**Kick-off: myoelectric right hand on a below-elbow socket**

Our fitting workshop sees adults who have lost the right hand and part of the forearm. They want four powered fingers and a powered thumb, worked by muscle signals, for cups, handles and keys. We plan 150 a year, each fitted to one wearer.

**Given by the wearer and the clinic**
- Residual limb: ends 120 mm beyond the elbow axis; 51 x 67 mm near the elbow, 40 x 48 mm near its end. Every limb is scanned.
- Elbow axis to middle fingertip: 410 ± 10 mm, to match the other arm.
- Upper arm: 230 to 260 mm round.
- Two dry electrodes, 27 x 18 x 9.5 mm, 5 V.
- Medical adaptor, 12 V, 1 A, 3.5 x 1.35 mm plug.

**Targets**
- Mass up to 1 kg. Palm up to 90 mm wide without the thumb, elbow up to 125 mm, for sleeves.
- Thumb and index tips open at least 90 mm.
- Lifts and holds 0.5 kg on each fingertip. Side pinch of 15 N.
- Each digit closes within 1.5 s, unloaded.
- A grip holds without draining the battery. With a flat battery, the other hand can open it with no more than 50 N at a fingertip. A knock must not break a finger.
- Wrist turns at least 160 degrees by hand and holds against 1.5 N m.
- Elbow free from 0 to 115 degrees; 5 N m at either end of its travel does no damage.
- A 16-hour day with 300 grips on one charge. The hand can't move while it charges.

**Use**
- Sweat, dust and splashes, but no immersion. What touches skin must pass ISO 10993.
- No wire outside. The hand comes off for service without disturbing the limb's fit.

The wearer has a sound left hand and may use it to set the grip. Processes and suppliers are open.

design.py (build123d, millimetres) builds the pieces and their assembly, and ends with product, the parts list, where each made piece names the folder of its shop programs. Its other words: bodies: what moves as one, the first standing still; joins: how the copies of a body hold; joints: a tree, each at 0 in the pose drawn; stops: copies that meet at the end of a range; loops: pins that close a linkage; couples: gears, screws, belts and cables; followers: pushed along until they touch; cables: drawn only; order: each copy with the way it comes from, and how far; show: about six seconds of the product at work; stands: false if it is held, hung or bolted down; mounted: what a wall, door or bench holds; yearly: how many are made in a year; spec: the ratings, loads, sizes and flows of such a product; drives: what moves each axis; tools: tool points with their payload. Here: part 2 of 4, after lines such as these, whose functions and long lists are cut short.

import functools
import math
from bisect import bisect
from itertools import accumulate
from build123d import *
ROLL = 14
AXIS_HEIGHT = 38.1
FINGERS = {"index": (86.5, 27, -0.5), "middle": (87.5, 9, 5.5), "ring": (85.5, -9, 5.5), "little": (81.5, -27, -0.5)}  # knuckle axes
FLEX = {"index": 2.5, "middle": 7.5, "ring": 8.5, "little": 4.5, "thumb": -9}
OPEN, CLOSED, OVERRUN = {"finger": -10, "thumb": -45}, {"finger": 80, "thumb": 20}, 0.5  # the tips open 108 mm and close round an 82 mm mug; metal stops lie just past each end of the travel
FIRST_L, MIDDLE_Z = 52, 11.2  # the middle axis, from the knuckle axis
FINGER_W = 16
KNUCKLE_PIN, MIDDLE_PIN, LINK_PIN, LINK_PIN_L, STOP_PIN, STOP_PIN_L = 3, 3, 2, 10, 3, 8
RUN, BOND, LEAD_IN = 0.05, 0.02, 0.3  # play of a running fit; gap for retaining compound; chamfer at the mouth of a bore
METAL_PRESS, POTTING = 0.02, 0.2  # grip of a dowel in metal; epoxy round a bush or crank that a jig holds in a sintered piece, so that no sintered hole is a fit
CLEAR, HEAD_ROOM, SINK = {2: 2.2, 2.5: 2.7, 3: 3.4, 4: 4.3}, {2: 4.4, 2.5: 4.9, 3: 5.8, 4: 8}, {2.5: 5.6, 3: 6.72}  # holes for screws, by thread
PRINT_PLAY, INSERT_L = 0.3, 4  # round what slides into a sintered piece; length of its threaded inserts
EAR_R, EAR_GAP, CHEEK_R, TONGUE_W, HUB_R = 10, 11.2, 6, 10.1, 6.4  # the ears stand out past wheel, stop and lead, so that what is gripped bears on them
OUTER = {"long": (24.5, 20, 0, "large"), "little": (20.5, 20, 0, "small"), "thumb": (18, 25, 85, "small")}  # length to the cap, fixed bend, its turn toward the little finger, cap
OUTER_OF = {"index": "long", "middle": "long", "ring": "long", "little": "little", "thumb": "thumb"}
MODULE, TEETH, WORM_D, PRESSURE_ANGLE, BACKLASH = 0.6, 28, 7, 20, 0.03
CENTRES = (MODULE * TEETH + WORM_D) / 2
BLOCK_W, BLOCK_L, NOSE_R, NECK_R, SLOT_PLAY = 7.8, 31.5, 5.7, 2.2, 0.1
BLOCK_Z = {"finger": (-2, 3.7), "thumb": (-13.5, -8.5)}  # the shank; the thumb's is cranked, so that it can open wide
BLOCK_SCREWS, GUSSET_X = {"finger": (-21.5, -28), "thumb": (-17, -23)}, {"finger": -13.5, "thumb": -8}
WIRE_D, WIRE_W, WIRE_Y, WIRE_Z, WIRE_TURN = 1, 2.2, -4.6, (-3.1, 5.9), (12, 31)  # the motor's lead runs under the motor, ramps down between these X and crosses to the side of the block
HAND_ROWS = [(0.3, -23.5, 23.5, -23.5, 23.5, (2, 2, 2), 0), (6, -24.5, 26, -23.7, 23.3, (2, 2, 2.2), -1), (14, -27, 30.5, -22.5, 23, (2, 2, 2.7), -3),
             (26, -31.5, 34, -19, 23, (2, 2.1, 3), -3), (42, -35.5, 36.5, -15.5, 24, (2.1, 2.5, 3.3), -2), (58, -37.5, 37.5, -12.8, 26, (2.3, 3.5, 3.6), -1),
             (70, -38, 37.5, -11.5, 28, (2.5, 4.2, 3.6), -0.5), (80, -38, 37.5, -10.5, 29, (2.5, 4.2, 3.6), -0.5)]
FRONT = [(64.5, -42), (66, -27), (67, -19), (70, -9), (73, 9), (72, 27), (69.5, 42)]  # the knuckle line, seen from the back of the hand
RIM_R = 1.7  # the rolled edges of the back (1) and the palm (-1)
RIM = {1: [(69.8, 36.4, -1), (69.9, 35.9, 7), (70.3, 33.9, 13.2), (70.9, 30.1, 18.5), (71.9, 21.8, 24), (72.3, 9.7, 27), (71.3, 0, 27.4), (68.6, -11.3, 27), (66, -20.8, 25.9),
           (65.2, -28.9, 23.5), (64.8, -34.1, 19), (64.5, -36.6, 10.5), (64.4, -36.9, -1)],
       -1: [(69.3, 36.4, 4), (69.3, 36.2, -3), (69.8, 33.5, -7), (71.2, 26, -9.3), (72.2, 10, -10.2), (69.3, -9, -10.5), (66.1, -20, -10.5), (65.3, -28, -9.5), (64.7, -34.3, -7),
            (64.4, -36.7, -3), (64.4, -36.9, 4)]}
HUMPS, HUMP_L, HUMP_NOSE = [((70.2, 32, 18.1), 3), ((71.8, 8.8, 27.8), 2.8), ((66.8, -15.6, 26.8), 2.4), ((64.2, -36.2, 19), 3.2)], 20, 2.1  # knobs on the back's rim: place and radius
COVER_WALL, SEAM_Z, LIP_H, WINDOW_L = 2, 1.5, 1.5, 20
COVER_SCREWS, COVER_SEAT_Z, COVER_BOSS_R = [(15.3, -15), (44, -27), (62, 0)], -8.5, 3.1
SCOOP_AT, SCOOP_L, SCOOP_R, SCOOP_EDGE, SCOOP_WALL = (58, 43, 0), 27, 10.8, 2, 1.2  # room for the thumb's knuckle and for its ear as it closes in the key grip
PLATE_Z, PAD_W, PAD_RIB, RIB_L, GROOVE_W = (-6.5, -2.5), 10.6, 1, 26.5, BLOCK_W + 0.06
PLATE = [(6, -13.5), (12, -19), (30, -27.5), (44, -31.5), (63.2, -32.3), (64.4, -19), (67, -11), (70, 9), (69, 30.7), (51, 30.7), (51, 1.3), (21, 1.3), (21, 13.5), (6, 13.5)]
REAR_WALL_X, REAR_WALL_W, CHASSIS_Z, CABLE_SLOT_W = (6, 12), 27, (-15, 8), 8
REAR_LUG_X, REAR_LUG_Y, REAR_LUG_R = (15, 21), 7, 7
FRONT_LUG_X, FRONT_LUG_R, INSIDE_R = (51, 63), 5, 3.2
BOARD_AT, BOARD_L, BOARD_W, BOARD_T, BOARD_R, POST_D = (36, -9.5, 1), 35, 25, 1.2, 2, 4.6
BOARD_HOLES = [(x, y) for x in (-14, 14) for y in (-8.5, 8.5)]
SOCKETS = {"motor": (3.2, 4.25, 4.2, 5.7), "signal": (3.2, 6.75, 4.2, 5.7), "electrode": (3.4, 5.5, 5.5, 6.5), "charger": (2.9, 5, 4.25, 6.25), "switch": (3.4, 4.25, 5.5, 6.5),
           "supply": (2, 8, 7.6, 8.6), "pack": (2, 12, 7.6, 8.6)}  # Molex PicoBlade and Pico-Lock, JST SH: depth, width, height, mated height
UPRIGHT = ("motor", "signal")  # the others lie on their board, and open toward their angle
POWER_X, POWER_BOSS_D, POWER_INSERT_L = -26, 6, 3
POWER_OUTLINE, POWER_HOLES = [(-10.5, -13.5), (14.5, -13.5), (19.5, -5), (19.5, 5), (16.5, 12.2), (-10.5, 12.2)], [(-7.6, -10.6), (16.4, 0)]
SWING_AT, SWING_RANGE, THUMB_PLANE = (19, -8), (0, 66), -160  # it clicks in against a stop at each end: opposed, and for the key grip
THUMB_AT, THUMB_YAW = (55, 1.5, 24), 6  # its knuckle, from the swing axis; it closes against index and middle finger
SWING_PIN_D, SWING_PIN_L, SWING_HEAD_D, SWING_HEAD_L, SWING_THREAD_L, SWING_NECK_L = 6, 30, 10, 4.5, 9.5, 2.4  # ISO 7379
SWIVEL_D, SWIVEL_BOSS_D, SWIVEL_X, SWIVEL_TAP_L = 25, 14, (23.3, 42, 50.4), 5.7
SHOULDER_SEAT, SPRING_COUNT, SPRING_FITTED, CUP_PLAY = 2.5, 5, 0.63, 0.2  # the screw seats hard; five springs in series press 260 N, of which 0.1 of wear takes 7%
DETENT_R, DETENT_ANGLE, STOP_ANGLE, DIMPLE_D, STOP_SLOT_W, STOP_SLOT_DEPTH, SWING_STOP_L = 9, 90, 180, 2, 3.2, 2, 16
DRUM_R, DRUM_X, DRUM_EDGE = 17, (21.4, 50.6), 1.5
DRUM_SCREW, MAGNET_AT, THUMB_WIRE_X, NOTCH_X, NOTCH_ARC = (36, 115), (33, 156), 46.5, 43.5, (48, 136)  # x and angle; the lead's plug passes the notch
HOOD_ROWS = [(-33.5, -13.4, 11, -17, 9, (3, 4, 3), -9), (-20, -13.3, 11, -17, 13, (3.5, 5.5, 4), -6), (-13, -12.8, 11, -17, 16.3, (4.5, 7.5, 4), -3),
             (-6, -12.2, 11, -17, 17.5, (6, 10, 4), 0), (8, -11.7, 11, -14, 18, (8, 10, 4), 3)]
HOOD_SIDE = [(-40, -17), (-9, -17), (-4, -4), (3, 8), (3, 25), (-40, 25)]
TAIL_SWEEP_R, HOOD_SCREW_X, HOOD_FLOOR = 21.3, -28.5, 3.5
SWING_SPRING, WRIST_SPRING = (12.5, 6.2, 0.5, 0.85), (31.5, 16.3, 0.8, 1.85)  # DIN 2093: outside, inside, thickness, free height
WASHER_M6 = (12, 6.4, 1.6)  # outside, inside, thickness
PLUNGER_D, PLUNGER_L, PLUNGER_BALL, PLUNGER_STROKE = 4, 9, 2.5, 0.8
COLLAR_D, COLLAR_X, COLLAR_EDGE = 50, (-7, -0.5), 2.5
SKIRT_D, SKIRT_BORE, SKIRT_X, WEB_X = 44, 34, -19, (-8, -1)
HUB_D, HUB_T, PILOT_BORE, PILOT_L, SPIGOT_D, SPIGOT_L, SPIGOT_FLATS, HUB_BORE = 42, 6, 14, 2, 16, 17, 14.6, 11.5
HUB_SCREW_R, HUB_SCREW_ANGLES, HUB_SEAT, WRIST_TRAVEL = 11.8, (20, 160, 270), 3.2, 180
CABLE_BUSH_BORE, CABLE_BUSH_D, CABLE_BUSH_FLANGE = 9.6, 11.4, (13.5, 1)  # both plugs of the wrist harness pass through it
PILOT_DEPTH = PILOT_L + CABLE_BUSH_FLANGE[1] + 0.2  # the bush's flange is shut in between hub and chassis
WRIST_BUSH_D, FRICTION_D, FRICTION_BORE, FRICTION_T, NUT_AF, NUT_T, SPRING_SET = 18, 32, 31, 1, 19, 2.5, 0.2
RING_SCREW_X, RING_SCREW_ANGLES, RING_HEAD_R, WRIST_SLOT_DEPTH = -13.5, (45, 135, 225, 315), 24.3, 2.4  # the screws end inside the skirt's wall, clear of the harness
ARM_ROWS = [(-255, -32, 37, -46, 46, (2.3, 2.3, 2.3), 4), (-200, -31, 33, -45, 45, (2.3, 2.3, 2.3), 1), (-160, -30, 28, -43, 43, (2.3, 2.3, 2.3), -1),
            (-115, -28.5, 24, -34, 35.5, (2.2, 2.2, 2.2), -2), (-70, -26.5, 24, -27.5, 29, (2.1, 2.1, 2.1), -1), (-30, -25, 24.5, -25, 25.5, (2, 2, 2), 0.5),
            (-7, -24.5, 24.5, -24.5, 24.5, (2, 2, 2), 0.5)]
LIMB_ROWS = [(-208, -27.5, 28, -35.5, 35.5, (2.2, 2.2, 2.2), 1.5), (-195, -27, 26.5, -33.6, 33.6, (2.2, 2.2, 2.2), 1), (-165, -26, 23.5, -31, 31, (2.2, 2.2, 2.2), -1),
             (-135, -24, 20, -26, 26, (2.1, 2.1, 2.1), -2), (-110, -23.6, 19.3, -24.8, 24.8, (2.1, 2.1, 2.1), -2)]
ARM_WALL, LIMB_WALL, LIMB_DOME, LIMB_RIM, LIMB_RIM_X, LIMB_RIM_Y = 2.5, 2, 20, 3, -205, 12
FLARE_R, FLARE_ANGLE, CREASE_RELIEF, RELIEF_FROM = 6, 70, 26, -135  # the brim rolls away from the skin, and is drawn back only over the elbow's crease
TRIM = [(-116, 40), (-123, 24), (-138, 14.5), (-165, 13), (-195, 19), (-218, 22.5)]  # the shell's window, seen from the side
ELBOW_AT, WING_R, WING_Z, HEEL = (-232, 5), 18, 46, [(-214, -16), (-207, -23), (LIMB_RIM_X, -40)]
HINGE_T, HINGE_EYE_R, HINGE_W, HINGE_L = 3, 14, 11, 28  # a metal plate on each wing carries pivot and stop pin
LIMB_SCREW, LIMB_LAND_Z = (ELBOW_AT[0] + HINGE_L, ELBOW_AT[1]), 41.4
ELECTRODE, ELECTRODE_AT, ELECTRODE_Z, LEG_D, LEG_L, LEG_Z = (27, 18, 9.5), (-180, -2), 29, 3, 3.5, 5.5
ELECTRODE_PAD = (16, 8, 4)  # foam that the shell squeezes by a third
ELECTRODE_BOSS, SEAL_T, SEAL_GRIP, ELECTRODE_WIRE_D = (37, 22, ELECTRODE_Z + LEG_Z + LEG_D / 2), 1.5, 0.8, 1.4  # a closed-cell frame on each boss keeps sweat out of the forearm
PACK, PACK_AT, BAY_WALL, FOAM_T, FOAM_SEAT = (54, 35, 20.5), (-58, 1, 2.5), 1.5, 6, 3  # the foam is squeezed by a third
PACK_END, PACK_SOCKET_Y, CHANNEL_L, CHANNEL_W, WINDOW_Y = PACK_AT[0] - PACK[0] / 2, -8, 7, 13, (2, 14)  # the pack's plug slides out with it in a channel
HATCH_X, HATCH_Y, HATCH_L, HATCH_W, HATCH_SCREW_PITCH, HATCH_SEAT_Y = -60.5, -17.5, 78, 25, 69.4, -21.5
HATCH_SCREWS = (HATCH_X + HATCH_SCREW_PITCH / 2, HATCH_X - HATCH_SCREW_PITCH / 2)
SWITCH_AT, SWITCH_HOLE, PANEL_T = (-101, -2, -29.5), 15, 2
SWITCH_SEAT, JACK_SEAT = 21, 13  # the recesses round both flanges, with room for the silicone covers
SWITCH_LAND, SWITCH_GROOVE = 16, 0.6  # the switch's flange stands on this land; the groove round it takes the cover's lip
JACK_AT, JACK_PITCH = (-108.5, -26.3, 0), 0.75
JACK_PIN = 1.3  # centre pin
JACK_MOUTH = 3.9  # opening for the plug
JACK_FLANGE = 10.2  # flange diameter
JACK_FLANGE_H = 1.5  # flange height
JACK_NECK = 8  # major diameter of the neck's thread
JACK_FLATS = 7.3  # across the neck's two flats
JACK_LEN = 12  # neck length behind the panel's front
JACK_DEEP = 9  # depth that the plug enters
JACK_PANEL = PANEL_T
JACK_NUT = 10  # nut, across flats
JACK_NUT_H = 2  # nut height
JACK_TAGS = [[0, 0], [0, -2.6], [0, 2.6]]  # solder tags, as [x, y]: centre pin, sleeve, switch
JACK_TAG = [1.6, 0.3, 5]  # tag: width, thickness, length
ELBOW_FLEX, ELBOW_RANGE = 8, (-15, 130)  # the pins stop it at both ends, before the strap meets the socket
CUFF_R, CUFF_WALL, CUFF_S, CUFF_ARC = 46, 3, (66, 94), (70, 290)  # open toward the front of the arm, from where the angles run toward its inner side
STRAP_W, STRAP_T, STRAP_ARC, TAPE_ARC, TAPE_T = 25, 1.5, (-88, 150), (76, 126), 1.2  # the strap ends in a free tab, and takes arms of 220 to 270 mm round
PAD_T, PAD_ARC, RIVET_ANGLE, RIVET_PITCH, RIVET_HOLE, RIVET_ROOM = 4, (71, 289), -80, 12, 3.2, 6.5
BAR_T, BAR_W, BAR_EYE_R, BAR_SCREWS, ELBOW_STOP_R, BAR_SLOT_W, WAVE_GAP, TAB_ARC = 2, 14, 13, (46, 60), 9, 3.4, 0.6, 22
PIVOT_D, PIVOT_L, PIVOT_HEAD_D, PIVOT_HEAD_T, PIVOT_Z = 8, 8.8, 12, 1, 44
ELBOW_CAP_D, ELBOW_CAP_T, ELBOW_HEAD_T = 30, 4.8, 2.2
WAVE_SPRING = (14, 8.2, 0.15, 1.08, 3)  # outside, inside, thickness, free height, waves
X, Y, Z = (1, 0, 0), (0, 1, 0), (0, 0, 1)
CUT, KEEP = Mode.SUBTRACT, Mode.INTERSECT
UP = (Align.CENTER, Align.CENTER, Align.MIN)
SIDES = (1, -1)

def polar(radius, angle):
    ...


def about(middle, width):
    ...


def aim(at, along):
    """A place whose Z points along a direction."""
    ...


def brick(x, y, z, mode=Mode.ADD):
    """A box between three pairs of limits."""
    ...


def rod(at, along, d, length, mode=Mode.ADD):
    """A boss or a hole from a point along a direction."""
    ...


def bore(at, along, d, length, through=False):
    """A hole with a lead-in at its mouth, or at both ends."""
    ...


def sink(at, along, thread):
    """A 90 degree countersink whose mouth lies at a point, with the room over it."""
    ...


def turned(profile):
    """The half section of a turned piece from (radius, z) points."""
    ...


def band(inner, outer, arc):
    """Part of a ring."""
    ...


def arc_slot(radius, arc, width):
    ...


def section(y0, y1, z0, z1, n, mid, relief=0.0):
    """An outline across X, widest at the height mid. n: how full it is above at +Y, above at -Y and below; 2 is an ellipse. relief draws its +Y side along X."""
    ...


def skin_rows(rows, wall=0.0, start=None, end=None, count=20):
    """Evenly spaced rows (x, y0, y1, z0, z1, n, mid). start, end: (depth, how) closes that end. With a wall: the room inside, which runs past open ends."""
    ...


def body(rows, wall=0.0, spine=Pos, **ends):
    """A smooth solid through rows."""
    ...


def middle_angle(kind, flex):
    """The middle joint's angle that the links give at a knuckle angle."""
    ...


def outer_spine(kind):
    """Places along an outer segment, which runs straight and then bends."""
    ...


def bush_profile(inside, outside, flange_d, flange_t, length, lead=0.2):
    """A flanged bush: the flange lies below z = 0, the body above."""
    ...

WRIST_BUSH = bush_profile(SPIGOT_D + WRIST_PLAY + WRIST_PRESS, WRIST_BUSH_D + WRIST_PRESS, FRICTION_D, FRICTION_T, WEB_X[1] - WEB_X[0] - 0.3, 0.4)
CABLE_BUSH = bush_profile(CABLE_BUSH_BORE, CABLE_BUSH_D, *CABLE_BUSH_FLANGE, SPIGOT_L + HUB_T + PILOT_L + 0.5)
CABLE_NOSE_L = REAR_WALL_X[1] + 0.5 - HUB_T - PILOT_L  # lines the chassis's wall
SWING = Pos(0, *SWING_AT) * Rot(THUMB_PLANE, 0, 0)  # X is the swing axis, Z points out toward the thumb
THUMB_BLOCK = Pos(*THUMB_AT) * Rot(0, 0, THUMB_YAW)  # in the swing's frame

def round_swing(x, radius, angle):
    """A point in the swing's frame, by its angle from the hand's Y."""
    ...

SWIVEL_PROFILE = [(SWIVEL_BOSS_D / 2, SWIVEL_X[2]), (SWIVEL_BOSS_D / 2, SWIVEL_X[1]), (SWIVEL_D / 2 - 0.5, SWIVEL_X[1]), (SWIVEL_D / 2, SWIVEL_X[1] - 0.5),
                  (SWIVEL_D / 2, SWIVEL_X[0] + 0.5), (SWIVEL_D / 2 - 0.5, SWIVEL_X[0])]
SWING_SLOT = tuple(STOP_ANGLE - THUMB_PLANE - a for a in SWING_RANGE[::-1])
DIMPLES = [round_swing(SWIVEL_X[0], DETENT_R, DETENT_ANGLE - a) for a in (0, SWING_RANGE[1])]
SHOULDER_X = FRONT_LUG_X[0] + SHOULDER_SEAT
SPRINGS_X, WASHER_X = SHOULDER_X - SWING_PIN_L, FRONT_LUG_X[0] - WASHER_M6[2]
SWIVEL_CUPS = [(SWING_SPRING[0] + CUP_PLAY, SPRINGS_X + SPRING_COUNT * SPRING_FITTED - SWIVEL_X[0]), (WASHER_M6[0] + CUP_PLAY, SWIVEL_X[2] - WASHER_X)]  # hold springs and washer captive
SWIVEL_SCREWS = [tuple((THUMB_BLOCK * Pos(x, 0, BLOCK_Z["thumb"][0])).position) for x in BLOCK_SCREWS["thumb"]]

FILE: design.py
def make_thumb_swivel():
    rear, _, front = SWIVEL_X
    r = SWIVEL_D / 2
    with BuildPart() as swivel:
        with BuildSketch():
            Polygon((rear, 0), (front, 0), *[(x, radius) for radius, x in SWIVEL_PROFILE], align=None)
        revolve(axis=Axis.X)
        for x, along, (d, depth) in zip((rear, front), (X, (-1, 0, 0)), SWIVEL_CUPS):
            rod((x, 0, 0), along, d, depth, CUT)
        bore((rear + SWIVEL_CUPS[0][1], 0, 0), X, SWING_PIN_D + RUN, WASHER_X - rear - SWIVEL_CUPS[0][1], through=True)
        with Locations(THUMB_BLOCK):  # the groove that locates the thumb's block
            brick((-2 * BLOCK_L, 0), about(0, GROOVE_W), (BLOCK_Z["thumb"][0], 0), CUT)
        for at in SWIVEL_SCREWS:
            rod(at, (0, 0, -1), 2.5, SWIVEL_TAP_L, CUT)
        extrude(Plane.YZ.offset(rear) * arc_slot(DETENT_R, SWING_SLOT, STOP_SLOT_W), STOP_SLOT_DEPTH, dir=X, mode=CUT)
        with Locations(*[aim(at, X) for at in DIMPLES]):
            Cone(DIMPLE_D / 2, 0, DIMPLE_D / 2, align=UP, mode=CUT)
        rod(round_swing(DRUM_SCREW[0], r, DRUM_SCREW[1]), -round_swing(0, 1, DRUM_SCREW[1]), 2.5, SWIVEL_TAP_L, CUT)
    return swivel.part


def thumb_room():
    """What the thumb's first segment sweeps, seen in its block's frame."""
    with BuildPart() as room:
        with BuildSketch(Plane.XZ):
            with BuildLine():
                tail = CenterArc((0, 0), TAIL_SWEEP_R, 90, 82)
                Polyline(tail @ 1, (-EAR_R - 2.5, -4.5), (-EAR_R / 2, -EAR_R - 0.6), (25, -EAR_R - 0.6), (25, 45), (0, 45), tail @ 0)
            make_face()
            with Locations(Rot(0, 0, -OPEN["thumb"] + OVERRUN)):
                Rectangle(30, TAIL_SWEEP_R - 1.5, align=Align.MIN)
        extrude(amount=FINGER_W / 2 + 0.6, both=True)
    return room.part


def make_thumb_drum():
    with BuildPart() as drum:
        rod((DRUM_X[0], 0, 0), X, 2 * DRUM_R, DRUM_X[1] - DRUM_X[0])
        fillet(drum.edges().filter_by(GeomType.CIRCLE), DRUM_EDGE)
        rod((0, 0, 0), X, SWIVEL_D + PRINT_PLAY, 2 * DRUM_X[1], CUT)
        with Locations(THUMB_BLOCK):  # room for the thumb's block and for the ears of its first segment
            brick((-BLOCK_L - PRINT_PLAY, 0), about(0, BLOCK_W + 2 * PRINT_PLAY), (-THUMB_AT[2], 0), CUT)
            brick((-EAR_R - 1, 0), about(0, FINGER_W + 1.2), (-THUMB_AT[2], 0), CUT)
        inward = -round_swing(0, 1, DRUM_SCREW[1])
        mouth = round_swing(DRUM_SCREW[0], DRUM_R - 1, DRUM_SCREW[1])
        rod(mouth, inward, CLEAR[2.5], 8, CUT)
        sink(mouth, inward, 2.5)
        rod(round_swing(MAGNET_AT[0], DRUM_R, MAGNET_AT[1]), -round_swing(0, 1, MAGNET_AT[1]), 3 + PRINT_PLAY, 2.3, CUT)
        extrude(Plane.YZ.offset(NOTCH_X) * band(8, DRUM_R + 1, [a - THUMB_PLANE for a in NOTCH_ARC]), DRUM_X[1], dir=X, mode=CUT)
    return drum.part


HOOD_SEAT_Z = BLOCK_Z["thumb"][1] + HOOD_FLOOR


def make_thumb_hood():
    top = BLOCK_Z["thumb"][1]
    with BuildPart() as hood:
        add(body(HOOD_ROWS, start=(10, "dome"), count=32))
        with BuildSketch(Plane.XZ):
            Polygon(*HOOD_SIDE, align=None)
        extrude(amount=20, both=True, mode=KEEP)
        with Locations(THUMB_BLOCK.inverse()):
            rod((0, 0, 0), X, 2 * DRUM_R + PRINT_PLAY, 70, CUT)  # it sits on the drum like a saddle
            rod((DRUM_X[1] - 0.2, 0, 0), X, 2 * DRUM_R + 12, 20, CUT)  # and clears the palm in front of it
        add(thumb_room(), mode=CUT)
        brick((BLOCK_SCREWS["thumb"][1] - HEAD_ROOM[2.5] / 2, 0), about(0, BLOCK_W + 2 * PRINT_PLAY), (top, top + 6), CUT)  # over the block's neck and screws
        rod((HOOD_SCREW_X, 0, top), Z, 5.6, HOOD_FLOOR)
        with Locations((HOOD_SCREW_X, 0, HOOD_SEAT_Z + 15)):
            CounterBoreHole(CLEAR[2.5] / 2, HEAD_ROOM[2.5] / 2, 15)
    return hood.part


# ---------------------------------------------------------------- chassis and covers

BOARD = Pos(*BOARD_AT)
HUB_SCREWS = [polar(HUB_SCREW_R, a) for a in HUB_SCREW_ANGLES]
DETENT_AT, STOP_AT = ([c + v for c, v in zip(SWING_AT, polar(DETENT_R, a))] for a in (DETENT_ANGLE, STOP_ANGLE))


def plate_outline():
    with BuildSketch() as plate:
        Polygon(*PLATE, align=None)
        with Locations((sum(REAR_LUG_X) / 2, SWING_AT[0])):
            Rectangle(REAR_LUG_X[1] - REAR_LUG_X[0], 2 * REAR_LUG_R)
        fillet([v for v in plate.vertices() if (round(v.X, 1), round(v.Y, 1)) in (PLATE[10], PLATE[11])], INSIDE_R)
        fillet([v for v in plate.vertices() if (round(v.X, 1), round(v.Y, 1)) == (REAR_LUG_X[0], REAR_WALL_W / 2)], INSIDE_R)
    return plate.sketch


def bulkhead_outline():
    """The rear wall and the rear lug of the swing pin, seen from the back of the hand."""
    with BuildSketch() as wall:
        with Locations((sum(REAR_WALL_X) / 2, 0)):
            Rectangle(REAR_WALL_X[1] - REAR_WALL_X[0], REAR_WALL_W)
        with Locations((REAR_WALL_X[0], REAR_LUG_Y)):
            Rectangle(REAR_LUG_X[1] - REAR_WALL_X[0], 30, align=Align.MIN)
        fillet([v for v in wall.vertices() if (round(v.X, 1), round(v.Y, 1)) == (REAR_WALL_X[1], REAR_LUG_Y)], INSIDE_R)
    return wall.sketch


def rear_lug_outline():
    """The rounded outer side of the swing pin's rear lug, seen along the arm."""
    y, z = SWING_AT
    with BuildSketch() as lug:
        with Locations((y, (z + CHASSIS_Z[1] - REAR_LUG_R) / 2)):
            SlotCenterToCenter(CHASSIS_Z[1] - REAR_LUG_R - z, 2 * REAR_LUG_R, rotation=90)
    return lug.sketch


def make_chassis():
    y, z = SWING_AT
    with BuildPart() as chassis:
        brick((0, 80), about(0, 80), PLATE_Z)
        extrude(Plane.XY.offset(CHASSIS_Z[0]) * bulkhead_outline(), CHASSIS_Z[1] - CHASSIS_Z[0], dir=Z)
        brick(FRONT_LUG_X, about(y, 2 * FRONT_LUG_R), (z - FRONT_LUG_R, PLATE_Z[0]))
        for kx, ky, kz in FINGERS.values():  # a grooved pad for each knuckle block
            seat = kz + BLOCK_Z["finger"][0]
            brick((kx - BLOCK_L + 1, kx), about(ky, PAD_W), (PLATE_Z[0], seat))
            brick((kx - RIB_L, kx), about(ky, PAD_W), (seat, seat + PAD_RIB))
            brick((kx - BLOCK_L, kx), about(ky, GROOVE_W), (seat, seat + PAD_RIB), CUT)
            for x in BLOCK_SCREWS["finger"]:
                rod((kx + x, ky, CHASSIS_Z[0]), Z, 2.5, 30, CUT)
        for x, v in BOARD_HOLES:
            rod((BOARD_AT[0] + x, BOARD_AT[1] + v, PLATE_Z[1]), Z, POST_D, BOARD_AT[2] - PLATE_Z[1])
            rod((BOARD_AT[0] + x, BOARD_AT[1] + v, CHASSIS_Z[0]), Z, 2, 30, CUT)
        extrude(plate_outline(), 20, both=True, mode=KEEP)
        for x, v in COVER_SCREWS:
            rod((x, v, CHASSIS_Z[0]), Z, CLEAR[2.5], 30, CUT)
        brick((0, REAR_WALL_X[1] + 1), about(0, CABLE_SLOT_W), (PLATE_Z[1], 10), CUT)
        with BuildSketch(Plane.YZ):
            with Locations((y, -20)):
                Rectangle(20, 40, align=Align.MIN)
            add(rear_lug_outline(), mode=CUT)
        extrude(amount=REAR_LUG_X[1] + 1, mode=CUT)
        bore((REAR_WALL_X[0], 0, 0), X, PILOT_BORE, PILOT_DEPTH)
        rod((0, 0, 0), X, HUB_BORE, REAR_WALL_X[1] + 1, CUT)
        for v, w in HUB_SCREWS:
            rod((0, v, w), X, 3, REAR_WALL_X[1] + 1, CUT)
        rod((0, y, z), X, SWING_HEAD_D + 0.1, REAR_LUG_X[1] + 1, CUT)
        rod((FRONT_LUG_X[0], y, z), X, SWING_PIN_D + BOND, SHOULDER_SEAT, CUT)
        rod((SHOULDER_X, y, z), X, 5, 2 * SWING_THREAD_L, CUT)
        rod((0, *DETENT_AT), X, PLUNGER_D, REAR_LUG_X[1] + 1, CUT)
        rod((0, *STOP_AT), X, STOP_PIN - METAL_PRESS, REAR_LUG_X[1] + 1, CUT)
    return chassis.part


def knuckle_line(back=0.0):
    """All that lies behind the knuckle line."""
    with BuildPart() as behind:
        with BuildSketch():
            with BuildLine():
                line = Spline(*[(x - back, y) for x, y in FRONT])
                Polyline(line @ 1, (-5, FRONT[-1][1]), (-5, FRONT[0][1]), line @ 0)
            make_face()
        extrude(amount=40, both=True)
    return behind.part


@functools.cache
def hand_room(wall):
    return body(HAND_ROWS, wall) & knuckle_line(wall)


def scoop(grow=0.0):
    with BuildPart() as hollow:
        with BuildSketch(Plane(SCOOP_AT).offset(grow)):
            Ellipse(SCOOP_L + grow, SCOOP_R + grow)
        extrude(amount=-30)
        fillet(hollow.edges().group_by(Axis.Z)[-1], SCOOP_EDGE + grow)
    return hollow.part


def hump(at, radius):
    """A knob on the rim that runs out into the back of the hand."""
    with BuildPart() as knob:
        with BuildSketch(Plane.XZ):
            with BuildLine():
                EllipticalCenterArc((0, 0), radius, HUMP_NOSE, 0, arc_size=90)
                EllipticalCenterArc((0, 0), radius, HUMP_L, -90, arc_size=90)
                Line((0, -HUMP_L), (0, HUMP_NOSE))
            make_face()
        revolve(axis=Axis.Z)
    return aim(at, (6, at[1] / 30, at[2] / 16)) * knob.part


def cover(side):
    """The back (1) or the palm (-1) of the hand."""
    (y, z), (low, high) = SWING_AT, BLOCK_Z["finger"]
    path = Edge.make_spline([Vector(p) for p in RIM[side]])
    with BuildPart() as half:
        add(body(HAND_ROWS))
        add(knuckle_line(), mode=KEEP)
        sweep(Plane(path @ 0, z_dir=path % 0) * Face(Wire.make_circle(RIM_R)), path)
        if side > 0:
            add([hump(*knob) for knob in HUMPS])
        else:  # a swelling over the swing pin's front lug
            with BuildSketch(Plane.XY.offset(z)):
                with BuildLine():
                    crown = Spline((FRONT_LUG_X[0] - 2, y + 9.4), (FRONT_LUG_X[1], y + 9.2), (FRONT_LUG_X[1] + 7, y + 1.5))
                    Polyline(crown @ 1, ((crown @ 1).X, y), ((crown @ 0).X, y), crown @ 0)
                make_face()
            revolve(axis=Axis((0, y, z), X))
        add(hand_room(COVER_WALL) if side > 0 else hand_room(COVER_WALL) - scoop(SCOOP_WALL), mode=CUT)
        if side < 0:
            add(scoop(), mode=CUT)
            rod((FRONT_LUG_X[0] - 3, y, z), X, 14.8, FRONT_LUG_X[1] - FRONT_LUG_X[0] + 3.5, CUT)
        with BuildPart(mode=CUT):
            brick((-5, 90), about(0, 100), (SEAM_Z, SEAM_Z - side * 40))
            for kx, ky, kz in FINGERS.values():  # tongues of the palm shut the windows under the high blocks
                if side < 0 and kz + low > SEAM_Z:
                    brick((kx - WINDOW_L, kx), (ky + WIRE_Y - WIRE_D + PRINT_PLAY, ky + BLOCK_W / 2), (SEAM_Z, kz + low - PRINT_PLAY), CUT)
        with BuildPart(mode=Mode.ADD if side < 0 else CUT):  # the palm's lip stands in the back's rebate
            add(hand_room(COVER_WALL / 2 + (PRINT_PLAY / 2 if side < 0 else 0)))
            brick((8, 60), about(0, 100), (SEAM_Z - 0.5, SEAM_Z + LIP_H + (0 if side < 0 else PRINT_PLAY)), KEEP)
            if side < 0:
                add(hand_room(COVER_WALL + PRINT_PLAY / 2), mode=CUT)
        with BuildPart():
            for x, v in COVER_SCREWS:
                rod((x, v, PLATE_Z[side > 0]), (0, 0, side), 2 * COVER_BOSS_R + (side < 0), 35)
            add(hand_room(COVER_WALL / 2), mode=KEEP)
        for x, v in COVER_SCREWS:
            if side > 0:
                rod((x, v, PLATE_Z[1]), Z, 3.5, 6, CUT)
            else:
                rod((x, v, PLATE_Z[0]), (0, 0, -1), CLEAR[2.5], 20, CUT)
                rod((x, v, COVER_SEAT_Z), (0, 0, -1), HEAD_ROOM[2.5], 20, CUT)
        with BuildSketch(Plane.YZ.offset(DRUM_X[0] - 0.3)):  # the opening that the thumb's drum and hood turn in
            Polygon((y, z), (y, z - 30), (y + 30, z - 30), (y + 30, z + 32), align=None)
            with Locations(SWING_AT):
                Circle(DRUM_R + 0.5)
        extrude(amount=DRUM_X[1] - DRUM_X[0] + 0.6, mode=CUT)
        for kx, ky, kz in FINGERS.values():  # a window for each knuckle block and the lead beside it
            brick((kx - WINDOW_L, kx), (ky + WIRE_Y - WIRE_D, ky + BLOCK_W / 2 + PRINT_PLAY), (kz + low - PRINT_PLAY if side < 0 else SEAM_Z, kz + high + PRINT_PLAY), CUT)
    return half.part


def make_back_cover():
    return cover(1)


def make_palm_cover():
    return cover(-1)


def make_controller():
    with BuildPart() as board:
        with BuildSketch():
            RectangleRounded(BOARD_L, BOARD_W, BOARD_R)
            with Locations(*BOARD_HOLES):
                Circle(CLEAR[2] / 2, mode=CUT)
        extrude(amount=BOARD_T)
    return board.part


def make_power_board():
    with BuildPart() as board:
        with BuildSketch():
            Polygon(*POWER_OUTLINE, align=None)
            with Locations(*POWER_HOLES):
                Circle(CLEAR[2] / 2, mode=CUT)
        extrude(amount=BOARD_T)
    return board.part


def on_board(kind, x, y, angle):
    """A socket's place on its board."""
    deep, _, high, _ = SOCKETS[kind]
    return Location((x, y, BOARD_T), angle) * (Pos() if kind in UPRIGHT else Pos(-high / 2, 0, deep / 2) * Rot(0, 90, 0) * Rot(0, 0, 180))


def socket(kind):
    deep, wide, high, _ = SOCKETS[kind]
    with BuildPart() as shroud:
        brick(about(0, deep), about(0, wide), (0, high))
        brick(about(0, deep - 1), about(0, wide - 1), (1.2, high), CUT)
        brick((0, deep), about(0, 1), (2, high), CUT)  # the key's way
    return shroud.part


def plug(kind):
    deep, wide, high, mated = SOCKETS[kind]
    with BuildPart() as housing:
        brick(about(0, deep - 0.96), about(0, wide - 1), (1.2, high))
        brick((0, deep / 2), about(0, 0.9), (2.2, high))
        brick(about(0, deep), about(0, wide), (high, mated))
    return housing.part


# ---------------------------------------------------------------- wrist; Z of these pieces lies along the arm

NUT_X = WEB_X[0] - 2 * FRICTION_T - WRIST_SPRING[3] + SPRING_SET
PILOT_D = PILOT_BORE - RUN
THREAD_X, FLATS_X = WEB_X[0] - 2 * FRICTION_T, WEB_X[0] - FRICTION_T + 0.3
HUB_PROFILE = [(HUB_BORE / 2, -SPIGOT_L), (SPIGOT_D / 2 - 0.7, -SPIGOT_L), (SPIGOT_D / 2, 0.7 - SPIGOT_L), (SPIGOT_D / 2, 0), (HUB_D / 2 - 0.3, 0), (HUB_D / 2, 0.3),
               (HUB_D / 2, HUB_T - 0.3), (HUB_D / 2 - 0.3, HUB_T), (PILOT_D / 2, HUB_T), (PILOT_D / 2, HUB_T + PILOT_L - 0.4), (PILOT_D / 2 - 0.4, HUB_T + PILOT_L), (HUB_BORE / 2, HUB_T + PILOT_L)]


def make_wrist_hub():
    with BuildPart() as hub:
        revolve(turned(HUB_PROFILE), Axis.Z)
        for side in SIDES:  # flats that drive the keyed washer
            brick((side * SPIGOT_FLATS / 2, side * SPIGOT_D), about(0, SPIGOT_D), (-SPIGOT_L, FLATS_X), CUT)
        for at in HUB_SCREWS:
            rod((*at, 0), Z, CLEAR[3], HUB_T, CUT)
            rod((*at, 0), Z, HEAD_ROOM[3], HUB_SEAT, CUT)
        bore((0, HUB_SCREW_R, 0), Z, STOP_PIN - METAL_PRESS, HUB_T)
    return hub.part


SKIRT_OUTSIDE = [(SKIRT_D / 2 - 0.6, SKIRT_X), (SKIRT_D / 2, SKIRT_X + 0.6), (SKIRT_D / 2, COLLAR_X[0]), (COLLAR_D / 2, COLLAR_X[0])]
SKIRT_INSIDE = [(SKIRT_BORE / 2, SKIRT_X), (SKIRT_BORE / 2, WEB_X[0]), (WRIST_BUSH_D / 2 + LEAD_IN, WEB_X[0]), (WRIST_BUSH_D / 2, WEB_X[0] + LEAD_IN), (WRIST_BUSH_D / 2, WEB_X[1])]
RING_RECESS = [(HUB_D / 2 + 0.5, COLLAR_X[1]), (HUB_D / 2 + 0.5, WEB_X[1])]


def ring_section():
    with BuildSketch(Plane.XZ) as half:
        Polygon(*SKIRT_INSIDE[::-1], *SKIRT_OUTSIDE, (COLLAR_D / 2, COLLAR_X[1]), *RING_RECESS, align=None)
        fillet(half.vertices().group_by(Axis.X)[-1].sort_by(Axis.Y)[-1], COLLAR_EDGE)
    return half.sketch


def make_wrist_ring():
    with BuildPart() as ring:
        revolve(ring_section(), Axis.Z)
        extrude(Plane.XY.offset(WEB_X[1]) * arc_slot(HUB_SCREW_R, about(90, WRIST_TRAVEL), STOP_SLOT_W), WRIST_SLOT_DEPTH, dir=(0, 0, -1), mode=CUT)
        for a in RING_SCREW_ANGLES:
            rod((0, 0, RING_SCREW_X), (*polar(1, a), 0), 3, SKIRT_D, CUT)
    return ring.part


def make_wrist_bush():
    with BuildPart() as bush:
        revolve(turned(WRIST_BUSH), Axis.Z)
    return bush.part


def make_cable_bush():
    with BuildPart() as bush:
        rod((0, 0, 0), (0, 0, -1), CABLE_BUSH_D, CABLE_NOSE_L)
        Hole(CABLE_BUSH_BORE / 2)
        revolve(turned(CABLE_BUSH), Axis.Z)
    return bush.part


def make_friction_ring():
    with BuildPart() as ring:
        Cylinder(HUB_D / 2, FRICTION_T, align=UP)
        Hole(FRICTION_BORE / 2)
    return ring.part


def make_keyed_washer():
    with BuildPart() as washer:
        with BuildSketch():
            Circle(FRICTION_D / 2)
            with BuildSketch(mode=CUT):
                Circle(SPIGOT_D / 2 + 0.1)
                Rectangle(SPIGOT_FLATS + 0.2, 2 * SPIGOT_D, mode=KEEP)
        extrude(amount=FRICTION_T)
    return washer.part


def disc_spring(outside, inside, thick, high):
    with BuildPart() as disc:
        revolve(turned([(outside / 2, 0), (outside / 2, thick), (inside / 2, high), (inside / 2, high - thick)]), Axis.Z)
    return disc.part


# ---------------------------------------------------------------- forearm

@functools.cache
def arm_body(wall=0.0):
    return body(ARM_ROWS, wall)


def socket_side(inset=0.0):
    """The shell seen from the side: a window on top that shows the inner socket, and a wing round the elbow axis."""
    x, y = ELBOW_AT
    with BuildSketch() as side:
        with BuildLine():
            top = Spline(*[(u + inset, v - inset) for u, v in TRIM], (x, y + WING_R - inset), tangents=((-0.3, -1), (-1, 0)), tangent_scalars=(1, 1))
            wing = ThreePointArc(top @ 1, (x - WING_R, y), (x, y - WING_R))
            heel = Spline(wing @ 1, *HEEL, tangents=((1, 0), (0, -1)))
            Polyline(heel @ 1, (0, HEEL[-1][1]), (0, (top @ 0).Y), top @ 0)
        make_face()
    return side.sketch


def hatch_outline(play=0.0):
    with BuildSketch(Plane.XZ.offset(-HATCH_Y)) as outline:
        with Locations((HATCH_X, PACK_AT[2])):
            RectangleRounded(HATCH_L + 2 * play, HATCH_W + 2 * play, 4 + play)
    return outline.sketch


def eye_bar(radius, width, length):
    """A flat bar along X with an eye round the elbow axis."""
    with BuildSketch() as bar:
        Circle(radius)
        with Locations((length / 2, 0)):
            SlotCenterToCenter(length, width)
        fillet([v for v in bar.vertices() if 0 < v.X < radius], 10)
    return bar.sketch

def make_forearm_shell():
    channel = (PACK_END - CHANNEL_L, PACK_END)
    panels = [(aim(SWITCH_AT, Z), SWITCH_SEAT), (aim(JACK_AT, Y), JACK_SEAT)]  # flat seats, whose Z points inward
    with BuildPart() as shell:
        add(arm_body())
        extrude(Pos(*ELBOW_AT) * eye_bar(HINGE_EYE_R, HINGE_W, HINGE_L), WING_Z, both=True)  # flat lands for the hinge plates
        with BuildPart(mode=CUT):
            add(arm_body(ARM_WALL))
            brick((SKIRT_X - 1.8, 0), about(0, 80), about(0, 80), CUT)
            rod((0, 0, 0), (-1, 0, 0), SKIRT_D - 2, 2 - SKIRT_X)  # leaves a rib behind the wrist ring's seat
            brick(about(PACK_AT[0], PACK[0] + 1 + 2 * BAY_WALL), about(0, 80), about(PACK_AT[2], PACK[2] + 1 + 2 * BAY_WALL), CUT)  # the battery's well
            brick((channel[0] - BAY_WALL, PACK_END), (-40, WINDOW_Y[0]), about(PACK_AT[2], CHANNEL_W + 2 * BAY_WALL), CUT)
            brick(about(HATCH_X, HATCH_L + 3), (-40, HATCH_Y + 2), about(PACK_AT[2], HATCH_W + 3), CUT)
            for x in HATCH_SCREWS:
                rod((x, -40, PACK_AT[2]), Y, 8, HATCH_Y + 46.5, CUT)
            for place, flat in panels:
                with Locations(place):
                    rod((0, 0, PANEL_T), (0, 0, -1), flat + 3, 10, CUT)
            for side in SIDES:
                rod((*LIMB_SCREW, side * LIMB_LAND_Z), (0, 0, side), 9, 5, CUT)
        extrude(socket_side(), 60, both=True, mode=KEEP)
        rod((0, 0, 0), (-1, 0, 0), SKIRT_D + PRINT_PLAY, 0.6 - SKIRT_X, CUT)
        for a in RING_SCREW_ANGLES:
            out = Vector(0, *polar(1, a))
            rod((RING_SCREW_X, 0, 0), out, CLEAR[3], 30, CUT)
            sink(Vector(RING_SCREW_X, 0, 0) + out * RING_HEAD_R, -out, 3)
        with BuildSketch(Plane.YZ.offset(PACK_END - 0.5)):
            with Locations((PACK_AT[1] + PACK[1] / 2 - 30, PACK_AT[2])):
                RectangleRounded(60, PACK[2] + 1, 3)
        extrude(amount=PACK[0] + 1, mode=CUT)
        brick(channel, (HATCH_Y - 1, WINDOW_Y[1]), about(PACK_AT[2], CHANNEL_W), CUT)
        extrude(hatch_outline(0.2), 20, mode=CUT)
        for x in HATCH_SCREWS:
            rod((x, HATCH_Y, PACK_AT[2]), Y, 3.5, 5.5, CUT)
        well = PACK_END + PACK[0] + 0.5  # the power board stands on the well's front wall
        for at in POWER_HOLES:
            rod((POWER_X, *at), (-1, 0, 0), POWER_BOSS_D, POWER_X - well)
            rod((POWER_X, *at), (-1, 0, 0), 3, POWER_INSERT_L + PRINT_PLAY, CUT)  # blind, so that no metal meets the cells
        for place, flat in panels:
            with Locations(place):
                rod((0, 0, 0), (0, 0, -1), flat, 10, CUT)
                rod((0, 0, PANEL_T), Z, flat, 4, CUT)
        rod(SWITCH_AT, Z, SWITCH_HOLE, PANEL_T, CUT)
        with BuildSketch(Plane(SWITCH_AT)):
            Circle(SWITCH_SEAT / 2)
            Circle(SWITCH_LAND / 2, mode=CUT)
        extrude(amount=SWITCH_GROOVE, mode=CUT)
        with BuildSketch(Plane(JACK_AT, x_dir=X, z_dir=Y)):
            Circle((JACK_NECK + PRINT_PLAY) / 2)
            Rectangle(2 * JACK_NECK, JACK_FLATS + PRINT_PLAY, mode=KEEP)
        extrude(amount=PANEL_T, mode=CUT)
        for side in SIDES:
            out = (0, 0, side)
            rod((*ELBOW_AT, side * 40), out, PIVOT_HEAD_D + 2 * POTTING, PIVOT_Z - 40, CUT)
            rod((*ELBOW_AT, side * 40), out, PIVOT_D + 2 * POTTING, 10, CUT)
            rod((*LIMB_SCREW, side * 40), out, CLEAR[3], 10, CUT)
    return shell.part


def make_battery_hatch():
    with BuildPart() as hatch:
        extrude(hatch_outline(), 20)
        add(arm_body(), mode=KEEP)
        brick(about(PACK_AT[0], PACK[0] - 2), (HATCH_Y - FOAM_SEAT, HATCH_Y), about(PACK_AT[2], PACK[2] - 4), CUT)  # the foam's seat
        for x in HATCH_SCREWS:
            rod((x, HATCH_Y, PACK_AT[2]), (0, -1, 0), CLEAR[2.5], 20, CUT)
            rod((x, HATCH_SEAT_Y, PACK_AT[2]), (0, -1, 0), HEAD_ROOM[2.5], 20, CUT)
    return hatch.part


def make_battery_foam():
    with BuildPart() as foam:
        Box(PACK[0] - 4, PACK[2] - 6, FOAM_T, align=UP)
    return foam.part


def limb_section(row, back=0.0, grow=0.0):
    """A section of the inner socket, moved back and outward for its brim."""
    x, y0, y1, z0, z1, n, mid = row
    share = max((x - RELIEF_FROM) / (LIMB_ROWS[0][0] - RELIEF_FROM), 0)
    return Pos(x - back, 0, 0) * section(y0 - grow, y1 + grow, z0 - grow, z1 + grow, n, mid, CREASE_RELIEF * share * share * (2 - share))


def limb_cup():
    """One skin: up the outside, round the flared brim and down the inside."""
    outside, inside = (skin_rows(LIMB_ROWS, wall, end=(LIMB_DOME, "dome"), count=28) for wall in (0, LIMB_WALL))
    flare = lambda radius, angle: Vector(0, FLARE_R - LIMB_WALL) + Vector(polar(radius, angle - 90))
    turns = [FLARE_ANGLE * k / 3 for k in range(3)]
    brim = [*(flare(FLARE_R - LIMB_WALL, a) for a in turns[1:]),
            *(flare(FLARE_R - LIMB_WALL / 2, FLARE_ANGLE) + Vector(polar(LIMB_WALL / 2, FLARE_ANGLE + 90 - a)) for a in range(0, 181, 45)),
            *(flare(FLARE_R, a) for a in turns[::-1])]
    return Solid.make_loft([*map(limb_section, outside[::-1]), *(limb_section(outside[0], at.X, at.Y) for at in brim), *map(limb_section, inside[1:])])


def rim_side(inset=0.0):
    """The part of the shell's side that lies between the brim and the socket's end."""
    rear, front = LIMB_RIM_X + inset, LIMB_ROWS[-1][0] + inset
    with BuildSketch() as side:
        Polygon((rear, -50), (front, -50), (front, LIMB_RIM_Y + CREASE_RELIEF), (rear + CREASE_RELIEF, LIMB_RIM_Y + CREASE_RELIEF), (rear, LIMB_RIM_Y), align=None)
        add(socket_side(inset), mode=KEEP)
    return side.sketch


def make_inner_socket():
    """Closed all round the limb."""
    long, wide, thick = ELECTRODE
    x, y = ELECTRODE_AT
    with BuildPart() as liner:
        add(arm_body(ARM_WALL + 0.25))  # a rim that fills the gap to the shell along its open edges
        extrude(rim_side(), 60, both=True, mode=KEEP)
        extrude(rim_side(LIMB_RIM), 60, both=True, mode=CUT)
        for side in SIDES:
            brick(about(x, ELECTRODE_BOSS[0]), about(y, ELECTRODE_BOSS[1]), (side * 20, side * ELECTRODE_BOSS[2]))
            rod((*LIMB_SCREW, side * 20), (0, 0, side), 9, LIMB_LAND_Z - 20)
        add(body(LIMB_ROWS, LIMB_WALL / 4, end=(LIMB_DOME, "dome")), mode=CUT)
        add(limb_cup())
        for side in SIDES:
            with BuildSketch(Plane.XY.offset(side * 20)):
                with Locations(ELECTRODE_AT):
                    RectangleRounded(long + 0.4, wide + 0.4, 3.2)
            extrude(amount=side * 25, mode=CUT)
            brick(about(x, long + 2 * LEG_L + 0.4), about(y, LEG_D + PRINT_PLAY), (side * (ELECTRODE_Z + LEG_Z - LEG_D / 2), side * 45), CUT)
            brick((x, x + long), about(y + 5, ELECTRODE_WIRE_D + 0.1), (side * (ELECTRODE_BOSS[2] - ELECTRODE_WIRE_D), side * 45), CUT)  # the lead's way, under the seal
            rod((*LIMB_SCREW, side * LIMB_LAND_Z), (0, 0, -side), 4, 5.3, CUT)
        brick((2 * LIMB_RIM_X, 0), about(0, 100), about(0, 2 * LIMB_LAND_Z), KEEP)  # it slides in between the shell's two lands
    return liner.part


def make_electrode():
    long, wide, thick = ELECTRODE
    with BuildPart() as unit:
        with BuildSketch(Plane.XY.offset(0.6)):
            RectangleRounded(long, wide, 3)
        extrude(amount=thick - 0.6)
        with BuildSketch():  # three dry contacts
            with GridLocations(9, 0, 3, 1):
                RectangleRounded(5, 13, 1.5)
        extrude(amount=0.6)
        rod((-long / 2 - LEG_L, 0, LEG_Z), X, LEG_D, long + 2 * LEG_L)  # rubber legs
    return unit.part


def make_electrode_pad():
    with BuildPart() as pad:
        Box(*ELECTRODE_PAD, align=UP)
    return pad.part


def make_electrode_seal():
    with BuildPart() as seal:
        with BuildSketch():
            RectangleRounded(*ELECTRODE_BOSS[:2], 3)
            RectangleRounded(ELECTRODE[0] - 2 * SEAL_GRIP, ELECTRODE[1] - 2 * SEAL_GRIP, 3 - SEAL_GRIP, mode=CUT)
        extrude(amount=SEAL_T)
    return seal.part


PACK_SOCKET = Location(Plane((-PACK[0] / 2 - SOCKETS["pack"][0] / 2, PACK_SOCKET_Y - PACK_AT[1], 0), x_dir=(-1, 0, 0), z_dir=Y))


def make_battery():
    header = PACK_SOCKET * socket("pack")
    with BuildPart() as pack:
        Box(*PACK)
        fillet(pack.edges().filter_by(Axis.X), 3)
        add(header)
    return pack.part


def panel_catches(length):
    """Two barbs that spring out behind the panel."""
    r = SWITCH_HOLE / 2
    with BuildSketch(Plane.XZ) as barbs:
        for side in SIDES:
            Polygon(*[(side * x, z) for x, z in ((r - 1.2, -PANEL_T), (r + 0.4, -PANEL_T), (r - 0.4, -length), (r - 1.2, -length))][::side], align=None)
    return barbs.sketch


def make_power_switch():
    """Round snap-in rocker."""
    with BuildPart() as switch:
        Cylinder(9, 1.8, align=UP)
        fillet(switch.edges().group_by(Axis.Z)[-1], 0.9)
        rod((0, 0, 0), (0, 0, -1), SWITCH_HOLE - 0.3, 12)
        extrude(panel_catches(11), 2, both=True)
        with Locations(Location((0, 0, 1.2), (10, 0, 0))):
            Cylinder(6.1, 3.4)
        for side in SIDES:
            brick(about(0, 4.8), about(side * 3.5, 0.8), (-19, -12))
    return switch.part


def make_switch_cover():
    """A skin over the rocker, which is worked through it. Its lip grips under the switch's flange."""
    outside, lip = (SWITCH_SEAT - PRINT_PLAY) / 2, (SWITCH_LAND + PRINT_PLAY) / 2
    with BuildPart() as skin:
        revolve(turned([(lip, -SWITCH_GROOVE), (outside, -SWITCH_GROOVE), (outside, 2.4), (8, 2.8), (8, 5), (7.5, 5.5), (0, 5.5), (0, 4.5), (7, 4.5), (7, 1.8), (9, 1.8), (9, 0), (lip, 0)]), Axis.Z)
    return skin.part


def make_socket_cap():
    """Drawn as squeezed between flange and recess; its rim is moulded 1.7 thick. No peg enters the mouth, where it would work the switch."""
    with BuildPart() as cap:
        rod((0, 0, 0), Z, JACK_SEAT + 0.04, 3.2)
        brick(about(0, 5), (0, 10), (2.2, 3.2))  # a lip to pull it off by
        rod((0, 0, 0), Z, JACK_FLANGE, JACK_FLANGE_H, CUT)
    return cap.part


def make_jack_body():
    with BuildPart() as body:
        Cylinder(JACK_NECK / 2, JACK_LEN, align=(Align.CENTER, Align.CENTER, Align.MAX))
        Box(JACK_NECK, JACK_FLATS, 2 * JACK_LEN, mode=Mode.INTERSECT)  # two flats keep it from turning
        Cylinder(JACK_FLANGE / 2, JACK_FLANGE_H, align=(Align.CENTER, Align.CENTER, Align.MIN))
        chamfer(body.edges().group_by(Axis.Z)[-1], 0.5)
        with Locations((0, 0, JACK_FLANGE_H)):
            Cylinder(JACK_MOUTH / 2, JACK_DEEP, align=(Align.CENTER, Align.CENTER, Align.MAX), mode=Mode.SUBTRACT)
    return body.part


def make_jack_metal():
    wide, thick, long = JACK_TAG
    with BuildPart() as metal:
        with Locations((0, 0, JACK_FLANGE_H - JACK_DEEP)):
            Cylinder(JACK_PIN / 2, JACK_DEEP - 1, align=(Align.CENTER, Align.CENTER, Align.MIN))
        fillet(metal.edges().group_by(Axis.Z)[-1], 0.3 * JACK_PIN)
        for x, y in JACK_TAGS:
            with Locations((x, y, -JACK_LEN - long / 2)):
                Box(wide, thick, long)
            with Locations(Location((x, y, -JACK_LEN - 0.65 * long), (90, 0, 0))):
                Cylinder(0.28 * wide, 2, mode=Mode.SUBTRACT)  # wire eye
    return metal.part


def make_jack_nut():
    with BuildPart() as nut:
        with BuildSketch(Plane.XY.offset(-JACK_PANEL)):
            RegularPolygon(JACK_NUT / 2, 6, major_radius=False, rotation=30)
            Circle(JACK_NECK / 2 + 0.02, mode=Mode.SUBTRACT)
        extrude(amount=-JACK_NUT_H)
    return nut.part


# ---------------------------------------------------------------- cuff; X of the side link and Z of the rings run up the arm

HINGE_Z = WING_Z + HINGE_T
BAR_Z = HINGE_Z + WAVE_GAP
HINGE_HOLES = [(0, PIVOT_D), (ELBOW_STOP_R, STOP_PIN - METAL_PRESS)]


def make_hinge_plate():
    """The stop's force stays in metal; the wing takes only its moment, between pivot and screw and over the bonded land."""
    with BuildPart() as plate:
        extrude(eye_bar(HINGE_EYE_R, HINGE_W, HINGE_L), HINGE_T)
        for x, d in HINGE_HOLES:
            bore((x, 0, 0), Z, d, HINGE_T)
        with Locations((HINGE_L, 0)):
            Hole(CLEAR[3] / 2)
        sink((HINGE_L, 0, HINGE_T), (0, 0, -1), 3)
    return plate.part


BAR_SLOT = (180 + ELBOW_RANGE[0] + 1, 180 + ELBOW_RANGE[1] - 1)


def make_side_link():
    with BuildPart() as bar:
        extrude(eye_bar(BAR_EYE_R, BAR_W, BAR_SCREWS[1]), BAR_T)
        extrude(arc_slot(ELBOW_STOP_R, BAR_SLOT, BAR_SLOT_W), BAR_T, dir=Z, mode=CUT)
        Hole((PIVOT_D + 0.3) / 2)
        with Locations(*[(s, 0) for s in BAR_SCREWS]):
            Hole(CLEAR[3] / 2)
    return bar.part


PIVOT_PROFILE = bush_profile(4, PIVOT_D + 0.03, PIVOT_HEAD_D, PIVOT_HEAD_T, PIVOT_L, 0.3)  # pressed into the hinge plate, its head holds the wing against it


def make_elbow_pivot():
    with BuildPart() as pivot:
        revolve(turned(PIVOT_PROFILE), Axis.Z)
    return pivot.part


CAP_BORE = PIVOT_Z + PIVOT_L - BAR_Z - BAR_T


def make_elbow_cap():
    with BuildPart() as cap:
        Cylinder(ELBOW_CAP_D / 2, ELBOW_CAP_T, align=UP)
        fillet(cap.edges().group_by(Axis.Z)[-1], ELBOW_CAP_T - 1)
        rod((0, 0, 0), Z, PIVOT_D + RUN + PRINT_PLAY, CAP_BORE, CUT)
        rod((ELBOW_STOP_R, 0, 0), Z, STOP_PIN + PRINT_PLAY, WING_Z + STOP_PIN_L - BAR_Z - BAR_T + 0.4, CUT)  # the stop pin keeps the cap from turning
        with Locations((0, 0, ELBOW_CAP_T)):
            CounterBoreHole(CLEAR[4] / 2, HEAD_ROOM[4] / 2, ELBOW_HEAD_T)
    return cap.part


RIVETS = [sum(CUFF_S) / 2 + side * RIVET_PITCH / 2 for side in SIDES]


def make_cuff():
    with BuildPart() as cuff:
        extrude(Plane.XY.offset(CUFF_S[0]) * band(CUFF_R - CUFF_WALL, CUFF_R, CUFF_ARC), CUFF_S[1] - CUFF_S[0], dir=Z)
        fillet(cuff.edges().filter_by(GeomType.CIRCLE), 1)
        extrude(Plane.XY.offset(sum(CUFF_S) / 2) * band(CUFF_R - TAPE_T, CUFF_R + 1, (TAPE_ARC[0] - 0.5, TAPE_ARC[1] + 0.5)), STRAP_W / 2 - 1.5, both=True, mode=CUT)
        for side in SIDES:  # a tab reaches down to each side link, and leaves the band free for the strap
            with BuildSketch(Plane.XZ.offset(-side * BAR_Z)):
                with Locations((0, sum(BAR_SCREWS) / 2)):
                    SlotCenterToCenter(BAR_SCREWS[1] - BAR_SCREWS[0], BAR_W, rotation=90)
            extrude(amount=side * (BAR_Z - CUFF_R + CUFF_WALL))
            extrude(Plane.XY.offset(BAR_SCREWS[1]) * band(CUFF_R - CUFF_WALL, CUFF_R, about(side * 90, TAB_ARC)), CUFF_S[0] - BAR_SCREWS[1] + 1, dir=Z)
            for s in BAR_SCREWS:
                rod((0, side * BAR_Z, s), (0, -side, 0), 4, 15, CUT)
        for s in RIVETS:
            rod((0, 0, s), (*polar(1, RIVET_ANGLE), 0), RIVET_HOLE, 50, CUT)
    return cuff.part


def make_cuff_pad():
    inside = CUFF_R - CUFF_WALL
    with BuildPart() as pad:
        extrude(Plane.XY.offset(sum(CUFF_S) / 2) * band(inside - PAD_T, inside, PAD_ARC), STRAP_W / 2, both=True)
        for s in RIVETS:
            rod((0, 0, s), (*polar(1, RIVET_ANGLE), 0), RIVET_ROOM, 50, CUT)
    return pad.part


def make_cuff_strap():
    with BuildPart() as strap:
        extrude(Plane.XY.offset(sum(CUFF_S) / 2) * band(CUFF_R, CUFF_R + STRAP_T, STRAP_ARC), STRAP_W / 2, both=True)
        for s in RIVETS:
            rod((0, 0, s), (*polar(1, RIVET_ANGLE), 0), RIVET_HOLE, 50, CUT)
    return strap.part


def make_hook_tape():
    with BuildPart() as tape:
        extrude(Plane.XY.offset(sum(CUFF_S) / 2) * band(CUFF_R - TAPE_T, CUFF_R, TAPE_ARC), STRAP_W / 2 - 2, both=True)
    return tape.part


# ---------------------------------------------------------------- standard parts

def screw(d, length, head_d, head_h, key, form="cap"):
    """A socket screw (cap, button, countersunk "flat", headless "none") or a cross-recessed "pan" screw. Its shank points to -Z."""
    with BuildPart() as part:
        Cylinder(d / 2, length, align=(Align.CENTER, Align.CENTER, Align.MAX))
        chamfer(part.edges().group_by(Axis.Z)[0], 0.12 * d)
        if form == "flat":
            with Locations((0, 0, -head_h)):
                Cone(d / 2, head_d / 2, head_h, align=UP)
        elif form != "none":
            Cylinder(head_d / 2, head_h, align=UP)
            fillet(part.edges().group_by(Axis.Z)[-1], head_h * (0.1 if form == "cap" else 0.7))
        with BuildSketch(Plane.XY.offset(0 if form in ("flat", "none") else head_h)):
            if form == "pan":
                for turn in (0, 90):
                    Rectangle(key, key / 4, rotation=turn)
            else:
                RegularPolygon(key / 2, 6, major_radius=False)
        extrude(amount=-0.45 * d, mode=CUT)
    return part.part


def dowel(d, length):
    with BuildPart() as pin:
        Cylinder(d / 2, length, align=UP)
        chamfer(pin.edges().filter_by(GeomType.CIRCLE), 0.1 * d)
    return pin.part


def make_washer():
    with BuildPart() as ring:
        Cylinder(WASHER_M6[0] / 2, WASHER_M6[2], align=UP)
        Hole(WASHER_M6[1] / 2)
    return ring.part


def make_wave_spring():
    outside, inside, thick, high, waves = WAVE_SPRING
    rim = lambda d: Edge.make_spline([Vector(*polar(d / 2, a), (high - thick) * math.sin(math.radians(waves * a / 2)) ** 2) for a in range(0, 360, 15)], periodic=True)
    with BuildPart() as spring:
        extrude(Face.make_surface_from_curves(rim(inside), rim(outside)), thick, dir=Z)
    return spring.part


def insert(d, length=INSERT_L):
    with BuildPart() as part:
        rod((0, 0, 0), (0, 0, -1), d + 1, length)
        Hole(d / 2)
    return part.part


def panel_nut(d, flats, thick):
    with BuildPart() as nut:
        with BuildSketch():
            RegularPolygon(flats / 2, 6, major_radius=False)
            Circle(d / 2, mode=CUT)
        extrude(amount=thick)
    return nut.part


def make_rivet():
    grip = CUFF_WALL + STRAP_T
    with BuildPart() as rivet:
        revolve(turned([(0, 1.6), (1.6, 1.2), (2.6, 0), (1.5, 0), (1.5, -grip), (2.6, -grip), (1.6, -grip - 1.2), (0, -grip - 1.6)]), Axis.Z)
    return rivet.part


def make_swing_pin():
    with BuildPart() as pin:
        r, head, top = SWING_PIN_D / 2, SWING_HEAD_D / 2, SWING_PIN_L + SWING_HEAD_L
        revolve(turned([(0, -SWING_THREAD_L), (2, -SWING_THREAD_L), (2.5, 0.5 - SWING_THREAD_L), (2.5, -SWING_NECK_L), (1.93, -SWING_NECK_L), (1.93, 0), (r - 0.2, 0), (r, 0.2),
                        (r, SWING_PIN_L), (head, SWING_PIN_L), (head, top - 0.4), (head - 0.4, top), (0, top)]), Axis.Z)
        with BuildSketch(Plane.XY.offset(top)):
            RegularPolygon(1.5, 6, major_radius=False)
        extrude(amount=-2.4, mode=CUT)
    return pin.part


def make_plunger():
    r = PLUNGER_BALL / 2
    with BuildPart() as sleeve:
        revolve(turned([(0, -PLUNGER_L), (1.7, -PLUNGER_L), (2, 0.3 - PLUNGER_L), (2, -0.3), (1.7, 0), (r - 0.02, 0), (r - 0.02, -0.15), (r + 0.05, -0.15), (r + 0.05, -5.5), (0, -5.5)]), Axis.Z)
        brick(about(0, 2 * PLUNGER_D), about(0, 0.6), (-PLUNGER_L, 0.7 - PLUNGER_L), CUT)
    return sleeve.part


def make_plunger_ball():
    with BuildPart() as ball:
        with Locations((0, 0, PLUNGER_STROKE - PLUNGER_BALL / 2)):
            Sphere(PLUNGER_BALL / 2)
    return ball.part


# ---------------------------------------------------------------- places

ARM = Location(Plane((0, 0, AXIS_HEIGHT), x_dir=(0, -1, 0), z_dir=(-polar(1, ROLL)[0], 0, polar(1, ROLL)[1])))
ALONG = Plane.YZ.location  # turns a piece's Z along X
THUMB = ARM * SWING
DIGITS = list(FLEX)
KIND = {k: "thumb" if k == "thumb" else "finger" for k in DIGITS}
BLOCK = {**{k: ARM * Pos(*at) for k, at in FINGERS.items()}, "thumb": THUMB * THUMB_BLOCK}
FIRST = {k: BLOCK[k] * Rot(0, FLEX[k], 0) for k in DIGITS}
SECOND = {k: FIRST[k] * Pos(FIRST_L, 0, MIDDLE_Z) * Rot(0, middle_angle(KIND[k], FLEX[k]), 0) for k in DIGITS}
TIP = {k: SECOND[k] * outer_spine(OUTER_OF[k])(OUTER[OUTER_OF[k]][0]) for k in DIGITS}
DRIVE = {k: FIRST[k] * Pos(0, 0, CENTRES) * ALONG for k in DIGITS}
WORM = {k: DRIVE[k] * Rot(0, 0, TEETH * (FLEX[k] - 90) - 90) for k in DIGITS}  # turned so that its thread lies in the wheel's teeth
POWER = Pos(POWER_X, 0, 0) * ALONG
SEATS = {kind: [] for kind in SOCKETS}  # each kind's sockets in the arm's frame, the controller's first
